**Hand-over note: visit to a maker of 3D printers and laser engravers**

They need a miniature linear guide: a straight rail with one carriage that runs along it. One guide alone must carry a tool slide. They will take 100,000 a year.

**It must fit their machines**
- Flat bed with M3 threads: eight in a row, 25 mm apart, 12.5 mm from each end of the rail. They use M3 x 8 socket cap screws at 1.3 N m. At least 4 mm of screw must enter the bed, and the heads must clear the carriage.
- Rail 12 mm wide, 8 mm high, 200 mm long. A 2.5 mm high shoulder stands beside it.
- Table seat 13 ±0.04 mm above the bed, with four M3 threads on a 20 x 20 mm square, usable for 3 mm.
- Carriage 27 mm wide, centred on the rail.

**What it must do**
- Travel at least 135 mm. The machine has its own end stops.
- Run 10,000 km under 500 N, at up to 2 m/s.
- Stand 5 kN pressing down, 1.5 kN lifting, or 10 N m about any axis, each on its own.
- Drag no more than 1 N empty and 10 N under 500 N. The belt motor is small.
- Moving mass at most 60 g.
- Work at 10 to 60 °C in dry, dusty air, and take fresh grease without being dismantled.
- The carriage must not run off the rail in transit, nor fall apart in a fitter's hand if it is taken off.

**Our side**
We make ground steel parts and small mouldings. Our moulds are plain two-part tools without slides, and assembly is by hand.

---

## What the numbers demand

**1. The carriage must roll.** A plain slide with a friction of 0.15 drags 75 N under 500 N, against the 10 N allowed.

**2. The balls must come back.** Rolling balls advance at half the carriage's speed. Over 135 mm of travel a simple caged row drifts 67.5 mm, which is more than the whole carriage. So each side gets an endless circuit: a loaded row beside the rail, a turn, a return bore and a second turn.

**3. Two rows carry every direction.** The carriage starts 3 mm above the bed, and its roof must clear the 8 mm rail. That leaves 5.3 mm of height for balls.
- Four rows get 2.65 mm of height each. With about 1 mm of steel between passages, that means balls of about 1.5 mm. At equal contact stress the pressing capacity falls with ball size, from an estimated 5.9 kN to 5.9 x 1.5 / 2.38 = 3.7 kN. The brief asks for 5 kN.
- Two rows of 2.381 mm (3/32 inch) balls win. Each groove is a Gothic arch of two arcs, each with a radius of 0.53 ball diameters. Every ball can then touch at four points at 45°, and the same rows take pressing, lifting and side loads.

## Rail and carriage body

**4. Row position.** The ball centres stand 6.2 mm from the middle and 5.8 mm above the foot. Roll of 10 N m puts 10,000 / 12.4 = 806 N on each row. Pressing with 5 kN puts 2,500 N on each. Pitch and yaw strain the outer balls most: with 11 a side clear of the eased ends, the worst contact gets 5,000 x 12 / (110 x 2.4² x sin 45°) = 134 N, against 272 N in pressing (decision 5). So pressing governs.

**5. Body length.** The steel is 32.4 mm long and holds about 13 loaded balls a side.
- At 5 kN each ball carries 5,000 / (26 x sin 45°) = 272 N. I estimate about 3,800 MPa at the contacts once the eased ends are allowed for, against the 4,200 MPa usual for hardened ball tracks.
- Each millimetre of body adds about 1.5 g, so the 60 g limit leaves room for only some 4 mm more.
- At this length 33 balls fill a circuit with 0.64 mm to spare. One ball fewer would leave a gap of 3 mm.

**6. Body section.** The balls push each leg outward with 2,500 N, 4.75 mm below the middle of the roof. The roof is 4.5 mm thick at its relief. Bending and pull come to 2,500 x 4.75 / (32.4 x 4.5² / 6) + 2,500 / (32.4 x 4.5) = about 126 MPa, which is modest for the steel: even tripled at the channel's 0.5 mm inner corners, it stays below the 590 MPa or so at which the hardened body's core yields. The body clears the rail by 0.25 mm at the sides and 0.3 mm above.

**7. Steel.** The rail is bearing steel 100Cr6 and the body case-hardening steel 16MnCr5. Raceways are hardened to 58 to 62 HRC. The body's raceways fall away by 0.02 mm over the last 3 mm at each end, so that balls take up load gradually.

**8. Rail holes.** Counterbores of 6 x 4.5 mm sink the M3 heads and leave a 3.5 mm floor, so 4.5 mm of screw enters the bed. Between counterbore and groove slot, 1.2 mm of steel remains.

## Turning the balls without weight or noise

**9. Plastic ends.** Steel ends would bring the carriage past its 60 g limit, and a drill cannot make a curved passage. Moulded acetal ends carry none of the working load.

**10. Split turns.** A one-piece turn would trap the core of a two-part mould. The return cap therefore forms the outer wall, and a guide plate with two half-rounds forms the inner wall. The turn has a radius of 2.4 mm and a 2.8 mm passage. The return bore is 2.6 mm, so both clear the ball.

**11. Lifting balls off the rail.** A solid scoop in each rail groove ends in a point 0.5 mm high, which reaches into a 0.9 mm slot at the groove's bottom. The ball rides onto the turn's wall and meets no edge. Unfilled acetal fills this fine point in the mould.

## Keeping balls in, dust out and grease moving

**12. Retaining wire.** Each ball's centre lies 0.05 mm outside the body's leg, so off the rail the balls would drop. A 0.5 mm spring wire runs in the rail's slot, 0.2 mm from its bottom and 0.11 mm from the balls. It hooks into both caps.

**13. Seals.** A nitrile lip, 0.1 mm tight on the rail's top and sides, also follows the grooves. It is hollowed from behind so that it bends and drags little. A 0.4 mm steel backing keeps it flat and takes the screw heads.

**14. Grease.** A 1.6 mm hole in each end leads to grooves in the guide plate and on into the return bores.

**15. Transit stops.** A soft TPU plug sits in each outermost counterbore, and its head blocks the carriage. The plugs leave 123 mm of travel and are pulled out for fitting.

## Making
- **Rail:** drawn profile, sawn, drilled and counterbored while soft, induction hardened, then ground on foot, top, sides and grooves. At 20 km of rail a year, a drawn section saves milling the grooves from solid. The slot also gives the grinding wheel its run-out.
- **Body:** drawn U profile, parted, faced, drilled and tapped. The legs are case hardened with the threads protected. The relief leaves only two lands to grind on top.
- **Caps and guide plates:** injection moulded and drawn along the rail's direction, so neither has an undercut.
- **Backings:** pierced and blanked from strip, then phosphated for bonding.
- **Seals:** compression moulded onto the backings.
- **Wires:** bent in one plane on a wire former.
- **Plugs:** injection moulded; their low rings strip out of the tool.
- **Bought:** 66 balls, sorted by size to set the play, and four M2 x 8 low-head screws with a dry locking patch. Liquid locker could enter the grease way.

## Assembly
1. Wash and gauge the steel, and choose the balls.
2. Lay a guide plate on each end of the body and press a cap's two pins home.
3. Grease the raceways, lay in the balls from below and push them round, 33 a side.
4. Snap in the two wires.
5. Slide the carriage onto a dummy rail, centre the seals and tighten their screws to 0.08 N m.
6. Push the dummy out with the real rail.
7. Press in the plugs, then oil and pack.

## Check against the brief

| Target | Verdict |
|---|---|
| Bed holes, rail 12 x 8 x 200 mm | Met: eight holes 25 mm apart, (200 - 7 x 25) / 2 = 12.5 mm from each end |
| Screw in bed, 4 mm; heads clear | Met: 4.5 mm; heads sunk |
| Clear of 2.5 mm shoulder | Met: lowest face at 3 mm |
| Seat at 13 ±0.04 mm | Nominal 13 mm; tolerance to be tested by gauging |
| M3 threads on 20 x 20 mm | Met: 3.5 mm of full thread |
| Width 27 mm, centred | Met |
| Travel 135 mm | Met: 200 - 45.4 = 154.6 mm, plugs out |
| 10,000 km at 500 N | To be tested: with an estimated rating of 3.7 kN for 50 km, (3.7 / 0.5)³ x 50 = 20,000 km |
| 2 m/s | To be tested |
| 5 kN pressing | To be tested; estimate in decision 5 |
| 1.5 kN lifting | To be tested; one rail screw clamps with about 1.3 / (0.2 x 0.003) = 2.2 kN |
| 10 N m, any axis | To be tested; roll pulls 10 / 0.0056 = 1.8 kN on one rail screw |
| Drag 1 N and 10 N | To be tested; 0.3 to 0.7 N expected empty |
| Moving mass 60 g | Met: about 54 g |
| 10 to 60 °C, dust | To be tested |
| Greasing in place | Met: a hole in each end |
| Stays on rail in transit | To be tested: plug grip |
| Holds together off the rail | Not met: about half a newton frees a ball; to be tested once that is cured |

**Weak spots I accept**
- In lifting and roll, the M3 rail screws give out before the balls do.
- The underside stays open by 0.25 mm a side, so chips call for bellows on the machine. Whether the buyer can fit them is still to be asked.
- Once the plugs are out, only the machine's stops keep the carriage on.

## Balls that a finger can push out
A push of about half a newton can free a ball past the wire, so fitters should move the carriage only onto a dummy rail, but the brief wants it to hold together in the hand as well. Before release, the round wire in the model that follows must give way to a stiffer retainer that keeps the balls in under a finger's push. A plain flat strip is not enough: 0.5 mm thick and 0.7 mm high, it would fit the slot but be only 2.4 to 4.7 times as stiff as the wire. A few newtons would still free a ball, and a finger easily gives 10 N. Still to be worked out are the retainer's section, its hold in the caps and any deeper slot for it, where the rail has only 1.2 mm of steel left beside the counterbore.

design.py (build123d, millimetres) builds the pieces and their assembly, and ends with product, the parts list, where each made piece names the folder of its shop programs. Its other words: bodies: what moves as one, the first standing still; joins: how the copies of a body hold; joints: a tree, each at 0 in the pose drawn; flexible: thin and springy; stops: copies that meet at the end of a range; order: each copy with the way it comes from, and how far; show: about six seconds of the product at work; stands: false if it is held, hung or bolted down; mounted: what a wall, door or bench holds; part_of: the larger machine; carries: the load of its use; yearly: how many are made in a year; spec: the ratings, loads, sizes and flows of such a product.

FILE: design.py
"""Miniature linear guide, size 12: a 200 mm rail and a long carriage on two circuits of balls."""
from math import asin, atan, copysign, cos, degrees, pi, radians, sin, sqrt, tan

from build123d import *


# Rail: standard miniature rail 12, for ISO 4762 M3 screws. Heights count from its foot.
RAIL_W, RAIL_H, RAIL_L, RAIL_EDGE = 12, 8, 200, 0.4
HOLES, HOLE_PITCH, HOLE_D = 8, 25, 3.5
CBORE_D, CBORE_DEPTH, MOUTH = 6, 4.5, 0.15
SLOT_W, SLOT_X = 0.9, 4.2  # run-out in each groove, which clears the retaining wire

# Ball circuits
BALL_D, BALLS = 2.381, 33  # ISO 3290 balls of 3/32 inch, so many a side
RACE_X, RACE_Z = 6.2, 5.8  # centre of the loaded row
ARCH_R = 0.53 * BALL_D  # Gothic arch: four contacts at 45 degrees, play set by sorting the balls
ARCH_SHIFT = (ARCH_R - BALL_D / 2) / sqrt(2)
TURN_R, TURN_D, BORE_D = 2.4, 2.8, 2.6  # turns, a little wider than the return bores
TURN_X = RACE_X + TURN_R
BORE_X = TURN_X + TURN_R
LEAD_IN_R = TURN_D / 2 + MOUTH  # cones at the mouths of bores and raceways
CROWN, CROWN_L = 0.02, 3  # the body's raceways are eased at each end, so that balls take up load gradually
RUN_OUT = 1.3  # from the balls' centre to the bottom of the wheel's run-out in the body

# Body: standard miniature block 12, long, four M3 on 20 x 20
BODY_W, BODY_L, BODY_TOP, BODY_BOTTOM, BODY_EDGE = 27, 32.4, 13, 3, 0.5
RELIEF_W, RELIEF_DEPTH = 12.4, 0.2
CHANNEL_W, CEILING, CHANNEL_R = 12.5, 8.3, 0.5  # room round the rail
MOUNT_PITCH, MOUNT_D, MOUNT_P, MOUNT_DEPTH = 20, 3, 0.5, 3.5
DRILL_POINT, TAP_LEAD = 140, 1.5  # the tap goes so many pitches past the full thread, the drill as many again
CARRIAGE_Y = 15.2  # where the carriage stands on the rail

# Cap screws: JCIS 10-70 No. 0 type 2, M2 x 8, low pan head with a cross recess
SCREW_X, SCREW_Z = 7.6, 10.1
HEAD_D, HEAD_H, HEAD_EDGE = 3.5, 0.6, 0.2
SCREW_D, SCREW_P, SCREW_L = 2, 0.4, 8  # tightened to 0.08 N m; a dry patch locks them, clear of the oil way
CROSS_L, CROSS_W, CROSS_DEPTH = 1.9, 0.5, 0.9
SCREW_HOLE_D, SCREW_DEPTH = 2.2, 2.8

# Return cap and guide plate; they and the seal lie on an end of the body, y up and z outward
CAP_W, CAP_T, CAP_TOP, CAP_BOTTOM, DRAFT = 26.6, 5, 12.6, 3.3, 0.5
CORNER_W, CORNER_H, CAP_EDGE = 1.4, 2.2, 0.4
PLATE_T, NICK_W, NICK_H = 1.2, 0.5, 1.4
CAP_GAP, SEAT_PLAY = 0.3, 0.1  # to the rail and round the return guides
GUIDE_R, GUIDE_BOTTOM = 1.5, 4.2  # half-round return guides
SCOOP_R, SCOOP_ROOT, SCOOP_SLANT = 1, 2.7, 30  # solid scoops in the rail's grooves
TOOTH_W, TOOTH_TIP = 0.5, 1.4  # a scoop's point reaches into the rail's slot, under the oncoming balls
PIN_X, PIN_D, PIN_L, PIN_LEAD = 11.2, 1.55, 1.2, 0.2  # the cap's pins pass the plate and press into the body
PIN_HOLE_D, PIN_HOLE_DEPTH, PLATE_HOLE_D = 1.5, 1.5, 1.7
POCKETS, POCKET_H, POCKET_DEPTH = [(3.6, 3.6), (10.9, 2)], 2, 2.5  # coring, as (x, width)
OIL_D, OIL_W, OIL_DEPTH, OIL_RING_D = 1.6, 0.8, 0.3, 3  # oil hole

# Retaining wire: it lies behind the scoops and hooks into the caps, under the seals
WIRE_D, WIRE_X, WIRE_BEND_R, BED_W = 0.5, 4.65, 0.75, 0.6
HOOK_LEG, BARB_ANGLE, BARB_L = 1.6, 45, 0.3
WIRE_REACH = CAP_T - WIRE_D / 2 - WIRE_BEND_R  # straight beyond the body

# End seal: rubber bonded to a steel backing
SEAL_T, SEAL_EDGE = 1.2, 0.3
LIP_W, LIP_H, LIP_SLOPE = 0.7, 0.3, 60
LIP_SQUEEZE, LIP_RELIEF, LIP_ROOT = 0.1, 0.6, 0.7  # the lip is hollowed from behind, so that it bends
TAB_PLAY = 0.1  # a tab shuts each wire slot without rubbing
BACKING_T, BACKING_INSET, BACKING_R = 0.4, 0.8, 0.3
HEAD_HOLE_D = 3.8
NOTCH_W, NOTCH_DEPTH = 3, 0.4
PIP_X, PIP_D, PIP_H = 11.3, 2.2, 0.3

# Stop plug
PLUG_D, PLUG_H, PLUG_EDGE, DIMPLE_D, DIMPLE_DEPTH = 6.5, 2, 0.3, 3.3, 0.6
SHANK_D, SHANK_LEAD, CORE_D, CORE_DEPTH = 5.8, 0.4, 4, 4  # the shank stands on the counterbore's floor
RING_D, RING_W, RING_DEPTHS = 6.2, 0.9, (2, 3.4)  # only two rings grip the counterbore

PLUG_Y = (HOLES - 1) * HOLE_PITCH / 2
STROKE = 2 * (PLUG_Y - PLUG_D / 2 - BODY_L / 2 - CAP_T - SEAL_T - LIP_H)
ON_BASE = (Align.CENTER, Align.MIN)
UPRIGHT = (Align.CENTER, Align.CENTER, Align.MIN)


def pair(x, z):
    return [(-x, z), (x, z)]


def raceways(toward, stock=0):
    """Both Gothic grooves; their points face the rail's middle (-1) or away from it (1)."""
    with BuildSketch() as grooves:
        for way, mode in ((1, Mode.ADD), (-1, Mode.INTERSECT)):
            with Locations(pair(RACE_X - toward * ARCH_SHIFT, RACE_Z + way * ARCH_SHIFT)):
                Circle(ARCH_R - stock, mode=mode)
    return grooves.sketch


def rail_section(stock=0):
    """The rail's section; with stock on the faces that are ground, the drawn bar's."""
    with BuildSketch() as section:
        with Locations((0, RAIL_H / 2)):
            Rectangle(RAIL_W + 2 * stock, RAIL_H + 2 * stock)
        chamfer(section.vertices(), RAIL_EDGE + 2 * stock)
        add(raceways(-1, stock), mode=Mode.SUBTRACT)
        with Locations(pair(RACE_X, RACE_Z)):
            SlotOverall(2 * (RACE_X - SLOT_X), SLOT_W, mode=Mode.SUBTRACT)
    return section.sketch


def make_rail():
    with BuildPart() as rail:
        with BuildSketch(Plane.XZ):
            add(rail_section())
        extrude(amount=RAIL_L / 2, both=True)
        with Locations((0, 0, RAIL_H)), GridLocations(0, HOLE_PITCH, 1, HOLES):
            CounterBoreHole(HOLE_D / 2, CBORE_D / 2, CBORE_DEPTH)
            CounterSinkHole(HOLE_D / 2, CBORE_D / 2 + MOUTH, counter_sink_angle=90)
    return rail.part


def body_section(stock=0):
    """An inverted U with a raceway in each leg and a relief between the lands; with stock, the drawn bar's."""
    with BuildSketch() as section:
        with Locations((0, BODY_BOTTOM)):
            Rectangle(BODY_W + 2 * stock, BODY_TOP + stock - BODY_BOTTOM, align=ON_BASE)
        chamfer(section.vertices().group_by(Axis.Y)[0], BODY_EDGE + stock)
        chamfer(section.vertices().group_by(Axis.Y)[-1], BODY_EDGE + 2 * stock)
        with Locations((0, BODY_TOP - RELIEF_DEPTH)):
            Rectangle(RELIEF_W, 1, align=ON_BASE, mode=Mode.SUBTRACT)
        RectangleRounded(CHANNEL_W, 2 * CEILING, CHANNEL_R, mode=Mode.SUBTRACT)
        add(raceways(1, stock), mode=Mode.SUBTRACT)
        with Locations(pair(RACE_X, RACE_Z)):
            SlotOverall(2 * RUN_OUT, SLOT_W, mode=Mode.SUBTRACT)
    return section.sketch


def blind_hole(d, depth, pitch=0):
    """A drilled hole below z = 0 with a chamfered mouth; with a pitch, its full thread has that depth."""
    r, core = d / 2, (d - pitch) / 2
    tapped, floor = depth + TAP_LEAD * pitch, depth + 2 * TAP_LEAD * pitch
    point = core / tan(radians(DRILL_POINT / 2))
    wall = [(r, -tapped), (core, -tapped)] if pitch else []
    with BuildPart() as hole:
        with BuildSketch(Plane.XZ):
            Polygon((0, 0), (r + MOUTH, 0), (r, -MOUTH), *wall, (core, -floor), (0, -floor - point), align=None)
        revolve()
    return hole.part


def make_body():
    with BuildPart() as crowns:
        extrude(raceways(1, -CROWN), amount=2 * CROWN_L, dir=(0, 0, -1), taper=degrees(atan(CROWN / CROWN_L)))
    with BuildPart() as body:
        with BuildSketch(Plane.XZ):
            add(body_section())
        extrude(amount=BODY_L / 2, both=True)
        with Locations((0, 0, BODY_TOP)), GridLocations(MOUNT_PITCH, MOUNT_PITCH, 2, 2):
            add(blind_hole(MOUNT_D, MOUNT_DEPTH, MOUNT_P), mode=Mode.SUBTRACT)
        with Locations(body_ends()):
            add(crowns.part, mode=Mode.SUBTRACT)
            with Locations(pair(BORE_X, RACE_Z)):
                Hole(BORE_D / 2)
            with Locations(pair(BORE_X, RACE_Z) + pair(RACE_X, RACE_Z)):  # lead-ins for the balls
                Cone(0, LEAD_IN_R, LEAD_IN_R, align=(Align.CENTER, Align.CENTER, Align.MAX), mode=Mode.SUBTRACT)
            with Locations(pair(SCREW_X, SCREW_Z)):
                add(blind_hole(SCREW_D, SCREW_DEPTH, SCREW_P), mode=Mode.SUBTRACT)
            with Locations(pair(PIN_X, SCREW_Z)):
                add(blind_hole(PIN_HOLE_D, PIN_HOLE_DEPTH), mode=Mode.SUBTRACT)
    return body.part


def body_ends():
    """The front and the rear face of the body: y is up, z points outward."""
    return [Rot(Z=turn) * Pos(Y=-BODY_L / 2) * Rot(X=90) for turn in (0, 180)]


def end_outline():
    """The outline that guide plate, cap and seal share."""
    with BuildSketch() as outline:
        with BuildLine():
            half = CAP_W / 2
            Polyline((0, CAP_BOTTOM), (half - CAP_EDGE, CAP_BOTTOM), (half, CAP_BOTTOM + CAP_EDGE),
                     (half, CAP_TOP - CORNER_H), (half - CORNER_W, CAP_TOP), (0, CAP_TOP))
            mirror(about=Plane.YZ)
        make_face()
    return outline.sketch


def end_holes():
    """The holes for the two screws and the oil, which they share too."""
    with BuildSketch() as holes:
        with Locations(pair(SCREW_X, SCREW_Z)):
            Circle(SCREW_HOLE_D / 2)
        with Locations((0, SCREW_Z)):
            Circle(OIL_D / 2)
    return holes.sketch


def half_round(section):
    """A section, drawn out from the axis of the right-hand turn, swept through both turns."""
    with BuildPart() as turns:
        with BuildSketch(Plane.XY.shift_origin((TURN_X, 0, 0))):
            add(section)
        revolve(axis=Axis((TURN_X, 0, 0), (0, -1, 0)), revolution_arc=180)
        mirror(about=Plane.YZ)
    return turns.part


def oil_grooves():
    """From the oil hole round both screws, down the backs of the return guides and into the return bores."""
    with BuildPart() as grooves:
        with BuildSketch():
            with Locations((0, SCREW_Z)):
                Rectangle(2 * SCREW_X, OIL_W)
            with Locations(pair(SCREW_X, SCREW_Z)):
                Circle(OIL_RING_D / 2)
            with Locations(pair(TURN_X, RACE_Z)):
                Rectangle(OIL_W, SCREW_Z - RACE_Z, align=ON_BASE)
            with Locations(pair(TURN_X + TURN_R / 4, RACE_Z)):
                SlotCenterToCenter(TURN_R / 2, OIL_W)
        extrude(amount=OIL_DEPTH)
    return grooves.part


def make_guide_plate():
    with BuildSketch() as guide:
        with Locations((0, GUIDE_BOTTOM)):
            Rectangle(GUIDE_R, CEILING - GUIDE_BOTTOM, align=Align.MIN)
        with Locations((TURN_R, RACE_Z)):
            Circle(TURN_D / 2, mode=Mode.SUBTRACT)
    with BuildPart() as plate:
        with BuildSketch():
            add(end_outline())
            Rectangle(BODY_W, CEILING, align=ON_BASE, mode=Mode.SUBTRACT)
            with Locations(pair(CAP_W / 2, CEILING)):  # a nick in each side
                Rectangle(2 * NICK_W, 2 * NICK_H, mode=Mode.SUBTRACT)
            with Locations(pair(PIN_X, SCREW_Z)):
                Circle(PLATE_HOLE_D / 2, mode=Mode.SUBTRACT)
            add(end_holes(), mode=Mode.SUBTRACT)
        extrude(amount=PLATE_T)
        add(half_round(guide.sketch))
        add(oil_grooves(), mode=Mode.SUBTRACT)
    return plate.part


def wire_end(inside=0):
    """The wire's centre line from the body's end, or a line so far inside its bends: run, hook and barb."""
    with BuildLine() as line:
        run = Line((WIRE_X + inside, 0), (WIRE_X + inside, WIRE_REACH))
        heel = JernArc(run @ 1, run % 1, WIRE_BEND_R - inside, -90)
        leg = PolarLine(heel @ 1, HOOK_LEG, 0)
        bend = JernArc(leg @ 1, leg % 1, WIRE_BEND_R - inside, -BARB_ANGLE)
        PolarLine(bend @ 1, BARB_L, -BARB_ANGLE)
    return line.wire()


def scoops():
    """Each fills a groove of the rail and slants down to a point, on whose back the wire lies."""
    with BuildPart() as both:
        with BuildSketch(Plane.XY.offset(CAP_T)), Locations((RACE_X, RACE_Z)):
            Circle(SCOOP_R)
        extrude(amount=-CAP_T, taper=DRAFT)
        split(bisect_by=Plane(Pos(RACE_X, 0, SCOOP_ROOT) * Rot(Y=-SCOOP_SLANT)))
        with BuildSketch(Plane.XY.offset(CAP_T)), Locations((RACE_X, RACE_Z)):
            Rectangle(RACE_X - WIRE_X - WIRE_D / 2, TOOTH_W, align=(Align.MAX, Align.CENTER))
        extrude(amount=TOOTH_TIP - CAP_T)
        mirror(about=Plane.YZ)
    return both.part


def cap_hollows():
    """What is sunk in the cap's outer face: the beds of the wires' hooks, and the coring."""
    floor = wire_end(WIRE_D / 2)
    tip = floor @ 1
    with BuildPart() as hollows:
        with BuildSketch(Plane.XZ.offset(-RACE_Z)):
            with BuildLine():
                add(floor)
                Polyline(tip, (tip.X + WIRE_D, tip.Y), (tip.X + WIRE_D, CAP_T), (SLOT_X, CAP_T), (SLOT_X, 0), floor @ 0)
            make_face()
        extrude(amount=BED_W / 2, both=True)
        mirror(about=Plane.YZ)
        with BuildSketch(Plane.XY.offset(CAP_T)):
            for x, width in POCKETS:
                with Locations(pair(x, SCREW_Z)):
                    RectangleRounded(width, POCKET_H, CAP_EDGE)
        extrude(amount=-POCKET_DEPTH)
    return hollows.part


def make_return_cap():
    with BuildSketch() as turn:  # the ball channel and the seat of the return guide
        with Locations((TURN_R, RACE_Z)):
            Circle(TURN_D / 2)
            Rectangle(TURN_R, TURN_D, align=(Align.MAX, Align.CENTER))
        with Locations((0, GUIDE_BOTTOM - SEAT_PLAY)):
            Rectangle(GUIDE_R + SEAT_PLAY, CEILING - GUIDE_BOTTOM + 2 * SEAT_PLAY, align=Align.MIN)
    with BuildPart() as cap:
        with BuildSketch(Plane.XY.offset(CAP_T)):
            add(end_outline())
            RectangleRounded(RAIL_W + 2 * CAP_GAP, 2 * CEILING, CHANNEL_R, mode=Mode.SUBTRACT)
        extrude(amount=-CAP_T, taper=DRAFT)
        add(scoops())
        with BuildSketch(), Locations((0, CEILING)):  # rebate for the guide plate
            Rectangle(BODY_W, BODY_TOP, align=ON_BASE)
        extrude(amount=PLATE_T, mode=Mode.SUBTRACT)
        with Locations((0, 0, -PIN_L)), Locations(pair(PIN_X, SCREW_Z)):
            Cylinder(PIN_D / 2, PIN_L + PLATE_T, align=UPRIGHT)
        chamfer(cap.edges().group_by(Axis.Z)[0], PIN_LEAD)
        with BuildSketch():
            add(end_holes())
        extrude(amount=CAP_T, mode=Mode.SUBTRACT)
        add([half_round(turn.sketch), cap_hollows()], mode=Mode.SUBTRACT)
    return cap.part


def rail_top(gap):
    """The rail's top and sides at a gap."""
    with BuildSketch() as top:
        Rectangle(RAIL_W + 2 * gap, RAIL_H + gap, align=ON_BASE)
        chamfer(top.vertices().group_by(Axis.Y)[-1], RAIL_EDGE + gap * (2 - sqrt(2)))
    return top.sketch


def seal_throat():
    """The seal's opening: clear at the cap, it narrows to the lip, which follows the rail's top, sides and grooves."""
    with BuildPart() as throat:
        for z, gap in ((0, LIP_RELIEF), (LIP_ROOT, LIP_RELIEF), (SEAL_T + LIP_H, -LIP_SQUEEZE)):
            with BuildSketch(Plane.XY.offset(z)):
                add(rail_top(gap))
                with Locations(pair(RACE_X + gap / 2, RACE_Z)):
                    Circle((BALL_D - gap) / 2, mode=Mode.SUBTRACT)
                    SlotOverall(2 * (RACE_X - SLOT_X - TAB_PLAY), SLOT_W - 2 * TAB_PLAY, mode=Mode.SUBTRACT)
        loft(ruled=True)
    return throat.part


def backing_outline():
    with BuildSketch() as outline:
        with BuildLine():
            half, bottom, top = CAP_W / 2 - BACKING_INSET, CAP_BOTTOM + BACKING_INSET, CAP_TOP - BACKING_INSET
            Polyline((0, bottom), (half, bottom), (half, top - CORNER_H), (half - CORNER_W, top), (0, top))
            mirror(about=Plane.YZ)
        make_face()
        add(rail_top(LIP_RELIEF), mode=Mode.SUBTRACT)
    return outline.sketch


def make_seal_backing():
    with BuildPart() as backing:
        with BuildSketch() as blank:
            add(backing_outline())
            fillet(blank.vertices(), BACKING_R)
            add(end_holes(), mode=Mode.SUBTRACT)
        extrude(amount=BACKING_T)
    return backing.part


def seal_holes():
    """For the screws and the oil; the heads go through the rubber and bear on the backing."""
    with BuildPart() as holes:
        with BuildSketch():
            add(end_holes())
        extrude(amount=SEAL_T + LIP_H)
        with Locations((0, 0, BACKING_T)), Locations(pair(SCREW_X, SCREW_Z)):
            Cylinder(HEAD_HOLE_D / 2, SEAL_T, align=UPRIGHT)
    return holes.part


def make_end_seal():
    with BuildPart() as seal:
        with BuildSketch():
            add(end_outline())
        extrude(amount=SEAL_T)
        chamfer(seal.edges().group_by(Axis.Z)[-1], SEAL_EDGE)
        with BuildSketch(Plane.XY.offset(SEAL_T)), Locations((0, CAP_BOTTOM + SEAL_EDGE)):  # lip
            Rectangle(RAIL_W + 2 * LIP_W, RAIL_H + LIP_W - CAP_BOTTOM - SEAL_EDGE, align=ON_BASE)
        extrude(amount=LIP_H, taper=LIP_SLOPE)
        with Locations((0, 0, SEAL_T)), Locations(pair(PIP_X, SCREW_Z)):
            Cone(PIP_D / 2, PIP_D / 2 - PIP_H, PIP_H, align=UPRIGHT)
        with BuildSketch(Plane.XY.offset(SEAL_T)), Locations((0, CAP_TOP)):  # notch for the oiler's needle
            SlotCenterToCenter(2 * (CAP_TOP - SCREW_Z), NOTCH_W, rotation=90)
        extrude(amount=NOTCH_DEPTH, both=True, mode=Mode.SUBTRACT)
        add([seal_throat(), seal_holes(), make_seal_backing()], mode=Mode.SUBTRACT)
    return seal.part


def make_retaining_wire():
    with BuildPart() as wire:
        with BuildLine() as path:
            add(Pos(Y=BODY_L / 2) * wire_end())
            mirror(about=Plane.XZ)
            Line((WIRE_X, -BODY_L / 2), (WIRE_X, BODY_L / 2))
        with BuildSketch(Plane(path.wire() @ 0, z_dir=path.wire() % 0)):
            Circle(WIRE_D / 2)
        sweep(path=path.wire())
    return wire.part


def make_stop_plug():
    with BuildPart() as plug:
        Cylinder(PLUG_D / 2, PLUG_H, align=UPRIGHT)
        with Locations((0, 0, PLUG_H)):
            Hole(DIMPLE_D / 2, DIMPLE_DEPTH)
        fillet(plug.edges().group_by(Axis.Z)[-1], PLUG_EDGE)
        with Locations((0, 0, -CBORE_DEPTH)):
            Cylinder(SHANK_D / 2, CBORE_DEPTH, align=UPRIGHT)
            chamfer(plug.edges().sort_by(Axis.Z)[0], SHANK_LEAD)
            Cylinder(CORE_D / 2, CORE_DEPTH, align=UPRIGHT, mode=Mode.SUBTRACT)
        with BuildSketch(Plane.XZ), Locations([(SHANK_D / 2, -depth) for depth in RING_DEPTHS]):
            Trapezoid(RING_W, (RING_D - SHANK_D) / 2, 45, rotation=-90, align=ON_BASE)
        revolve()
    return plug.part


def make_screw():
    with BuildPart() as screw:
        Cylinder(HEAD_D / 2, HEAD_H, align=UPRIGHT)
        fillet(screw.edges().group_by(Axis.Z)[-1], HEAD_EDGE)
        with Locations((0, 0, -SCREW_L)):
            Cylinder(SCREW_D / 2, SCREW_L, align=UPRIGHT)
        with BuildSketch(Plane.XZ), Locations((0, HEAD_H)):
            Polygon((-CROSS_L / 2, 0), (CROSS_L / 2, 0), (CROSS_W, -CROSS_DEPTH), (-CROSS_W, -CROSS_DEPTH), align=None)
        wing = extrude(amount=CROSS_W / 2, both=True, mode=Mode.PRIVATE)
        add([wing, Rot(Z=90) * wing], mode=Mode.SUBTRACT)
    return screw.part


def make_ball():
    with BuildPart() as ball:
        Sphere(BALL_D / 2)
    return ball.part


# Places in a circuit count in balls from the middle of the loaded row: minus by the front turn, plus by the rear.
TURN_STEP = 2 * asin(BALL_D / 2 / TURN_R)
TURN, HALF_ROW = pi / TURN_STEP, BODY_L / 2 / BALL_D
SPACING = (2 * TURN + 4 * HALF_ROW) / BALLS
FILLING = [(side, k * SPACING) for side in (-1, 1) for k in sorted(range(-(BALLS // 2), BALLS // 2 + 1), key=abs, reverse=True)]


def ball_centre(side, place):
    out = min(abs(place), HALF_ROW)
    turned = min(abs(place) - out, TURN)
    back, angle = abs(place) - out - turned, turned * TURN_STEP
    along = (out - back) * BALL_D + TURN_R * sin(angle)
    return Vector(side * (TURN_X - TURN_R * cos(angle)), CARRIAGE_Y + copysign(along, place), RACE_Z)


def ball_path(side, place):
    """A ball is laid in the greased raceway from below and pushed round the circuit to its place."""
    marks = [HALF_ROW + TURN * k / 8 for k in range(8, -1, -1)]
    points = [ball_centre(side, at) for at in (place, *[copysign(mark, place) for mark in marks if mark < abs(place)])]
    return [list(b - a) for a, b in zip(points, points[1:])] + out_of_channel(side)


def out_of_channel(side):
    return [[-side * WIRE_X, 0, 0], [0, 0, -BODY_TOP]]


if __name__ == "__main__":
    carriage = Pos(Y=CARRIAGE_Y)
    ends = [carriage * end for end in body_ends()]
    plate, cap, seal, screw = make_guide_plate(), make_return_cap(), make_end_seal(), make_screw()
    backing, wire, ball, plug = make_seal_backing(), make_retaining_wire(), make_ball(), make_stop_plug()
    assembly = Compound(children=[
        Location() * make_rail(),  # Rail-1
        carriage * make_body(),  # Carriage body-1
        *[end * plate for end in ends],  # Guide plate
        *[end * cap for end in ends],  # Return cap
        *[end * Pos(Z=CAP_T) * backing for end in ends],  # Seal backing
        *[end * Pos(Z=CAP_T) * seal for end in ends],  # End seal
        *[end * Pos(x, z, CAP_T + BACKING_T) * screw for end in ends for x, z in pair(SCREW_X, SCREW_Z)],  # Cap screw
        *[carriage * Pos(Z=RACE_Z) * Rot(Z=turn) * wire for turn in (0, 180)],  # Retaining wire
        *[Pos(ball_centre(*at)) * ball for at in FILLING],  # Ball
        *[Pos(0, y, RAIL_H) * plug for y in (-PLUG_Y, PLUG_Y)],  # Stop plug
    ])


def copies(name, count):
    return [f"{name}-{n + 1}" for n in range(count)]


FRONT, REAR = {"from": [0, -1, 0], "travel": 15}, {"from": [0, 1, 0], "travel": 15}
product = {
    "name": "Miniature linear guide 12, long carriage, 200 mm rail",
    "yearly": 100000,
    "part_of": "linear axis of a 3D printer or laser engraver",
    "pieces": {
        "Rail": {"folder": "rail", "material": "bearing steel 100Cr6", "finish": "ground steel"},
        "Carriage body": {"folder": "carriage_body", "material": "case-hardening steel 16MnCr5", "finish": "ground steel"},
        "Guide plate": {"folder": "guide_plate", "material": "acetal (POM)", "finish": "#3f9d72 plastic"},
        "Return cap": {"folder": "return_cap", "material": "acetal (POM)", "finish": "#3f9d72 plastic"},
        "Seal backing": {"folder": "seal_backing", "material": "steel DC01", "finish": "phosphated steel"},
        "End seal": {"folder": "end_seal", "material": "rubber NBR", "finish": "#d23a42 rubber"},
        "Retaining wire": {"folder": "retaining_wire", "material": "stainless spring steel 301", "finish": "stainless steel",
                           "flexible": True},
        "Stop plug": {"folder": "stop_plug", "material": "TPU", "finish": "#9c9a98 plastic"},
        "Ball": {"bought": f"BALL {BALL_D}"},
        "Cap screw": {"bought": "JCIS 10-70 No. 0 type 2 pan head screw M2 x 8, cross recess, with locking patch",
                      "material": "stainless steel 304", "finish": "stainless steel", "grams": 0.2,
                      "threads": [{"male": True, "d": SCREW_D, "pitch": SCREW_P, "from": [0, 0, 0], "to": [0, 0, -SCREW_L]}]},
    },
    "bodies": {
        "rail": ["Rail-1", *copies("Stop plug", 2)],
        "carriage": ["Carriage body-1", *copies("Guide plate", 2), *copies("Return cap", 2), *copies("Seal backing", 2),
                     *copies("End seal", 2), *copies("Cap screw", 4), *copies("Retaining wire", 2), *copies("Ball", 2 * BALLS)],
    },
    "joins": [*[[plug, "Rail-1", "press"] for plug in copies("Stop plug", 2)],
              *[[cap, "Carriage body-1", "press"] for cap in copies("Return cap", 2)],
              *[[f"End seal-{n}", f"Seal backing-{n}", "overmould"] for n in (1, 2)],
              *[[wire, cap, "snap"] for wire in copies("Retaining wire", 2) for cap in copies("Return cap", 2)]],
    # The range is that between the plugs; they are pulled for mounting, and 154.6 is then free
    "joints": [{"name": "travel", "type": "slide", "on": "rail", "moves": "carriage", "at": [0, CARRIAGE_Y, RACE_Z],
                "axis": [0, 1, 0], "range": [-STROKE / 2 - CARRIAGE_Y, STROKE / 2 - CARRIAGE_Y]}],
    "stops": [{"joint": "travel", "at": -STROKE / 2 - CARRIAGE_Y, "between": ["End seal-1", "Stop plug-1"]},
              {"joint": "travel", "at": STROKE / 2 - CARRIAGE_Y, "between": ["End seal-2", "Stop plug-2"]}],
    "order": [
        *[{"group": f"seal {n}", "steps": [{"put": [f"Seal backing-{n}"]}, {"put": [f"End seal-{n}"], **way}]}
          for n, way in ((1, FRONT), (2, REAR))],
        {"put": ["Carriage body-1"]},
        {"put": ["Guide plate-1"], **FRONT},
        {"put": ["Return cap-1"], **FRONT},
        {"put": ["Guide plate-2"], **REAR},
        {"put": ["Return cap-2"], **REAR},
        *[{"put": [name], "path": ball_path(*at)} for name, at in zip(copies("Ball", 2 * BALLS), FILLING)],
        {"put": ["Retaining wire-1"], "path": out_of_channel(1)},
        {"put": ["Retaining wire-2"], "path": out_of_channel(-1)},
        {"put": ["@seal 1"], **FRONT},
        {"put": ["Cap screw-1", "Cap screw-2"], **FRONT},
        {"put": ["@seal 2"], **REAR},
        {"put": ["Cap screw-3", "Cap screw-4"], **REAR},
        # The seals are centred on a dummy rail, which holds their lips open until the rail pushes it out
        {"put": ["Rail-1"], "from": [0, -1, 0], "travel": 115},
        {"put": copies("Stop plug", 2), "from": [0, 0, 1], "travel": 10},
    ],
    "show": [{"move": {"travel": STROKE / 2 - CARRIAGE_Y}, "seconds": 1.5},
             {"move": {"travel": -STROKE / 2 - CARRIAGE_Y}, "seconds": 3},
             {"move": {"travel": 0}, "seconds": 1.5}],
    "stands": False,
    "mounted": ["Rail-1"],
    "carries": [{"on": ["Carriage body-1"], "newtons": 3720}],
    "spec": {
        "size": [RAIL_L, BODY_W, BODY_TOP],
        "grams": 184,
        "mates": [["Rail-1", "mini rail 12"], ["Rail-1", "mini rail 12 foot"],
                  ["Carriage body-1", "mini block 12"], ["Carriage body-1", "mini block 12 long top"]],
        "loads": [{"on": "Carriage body-1", "newtons": 5880, "way": way, "at": [0, CARRIAGE_Y, BODY_TOP]}
                  for way in ([0, 0, -1], [0, 0, 1])],  # the static rating, pressing and lifting
    },
}
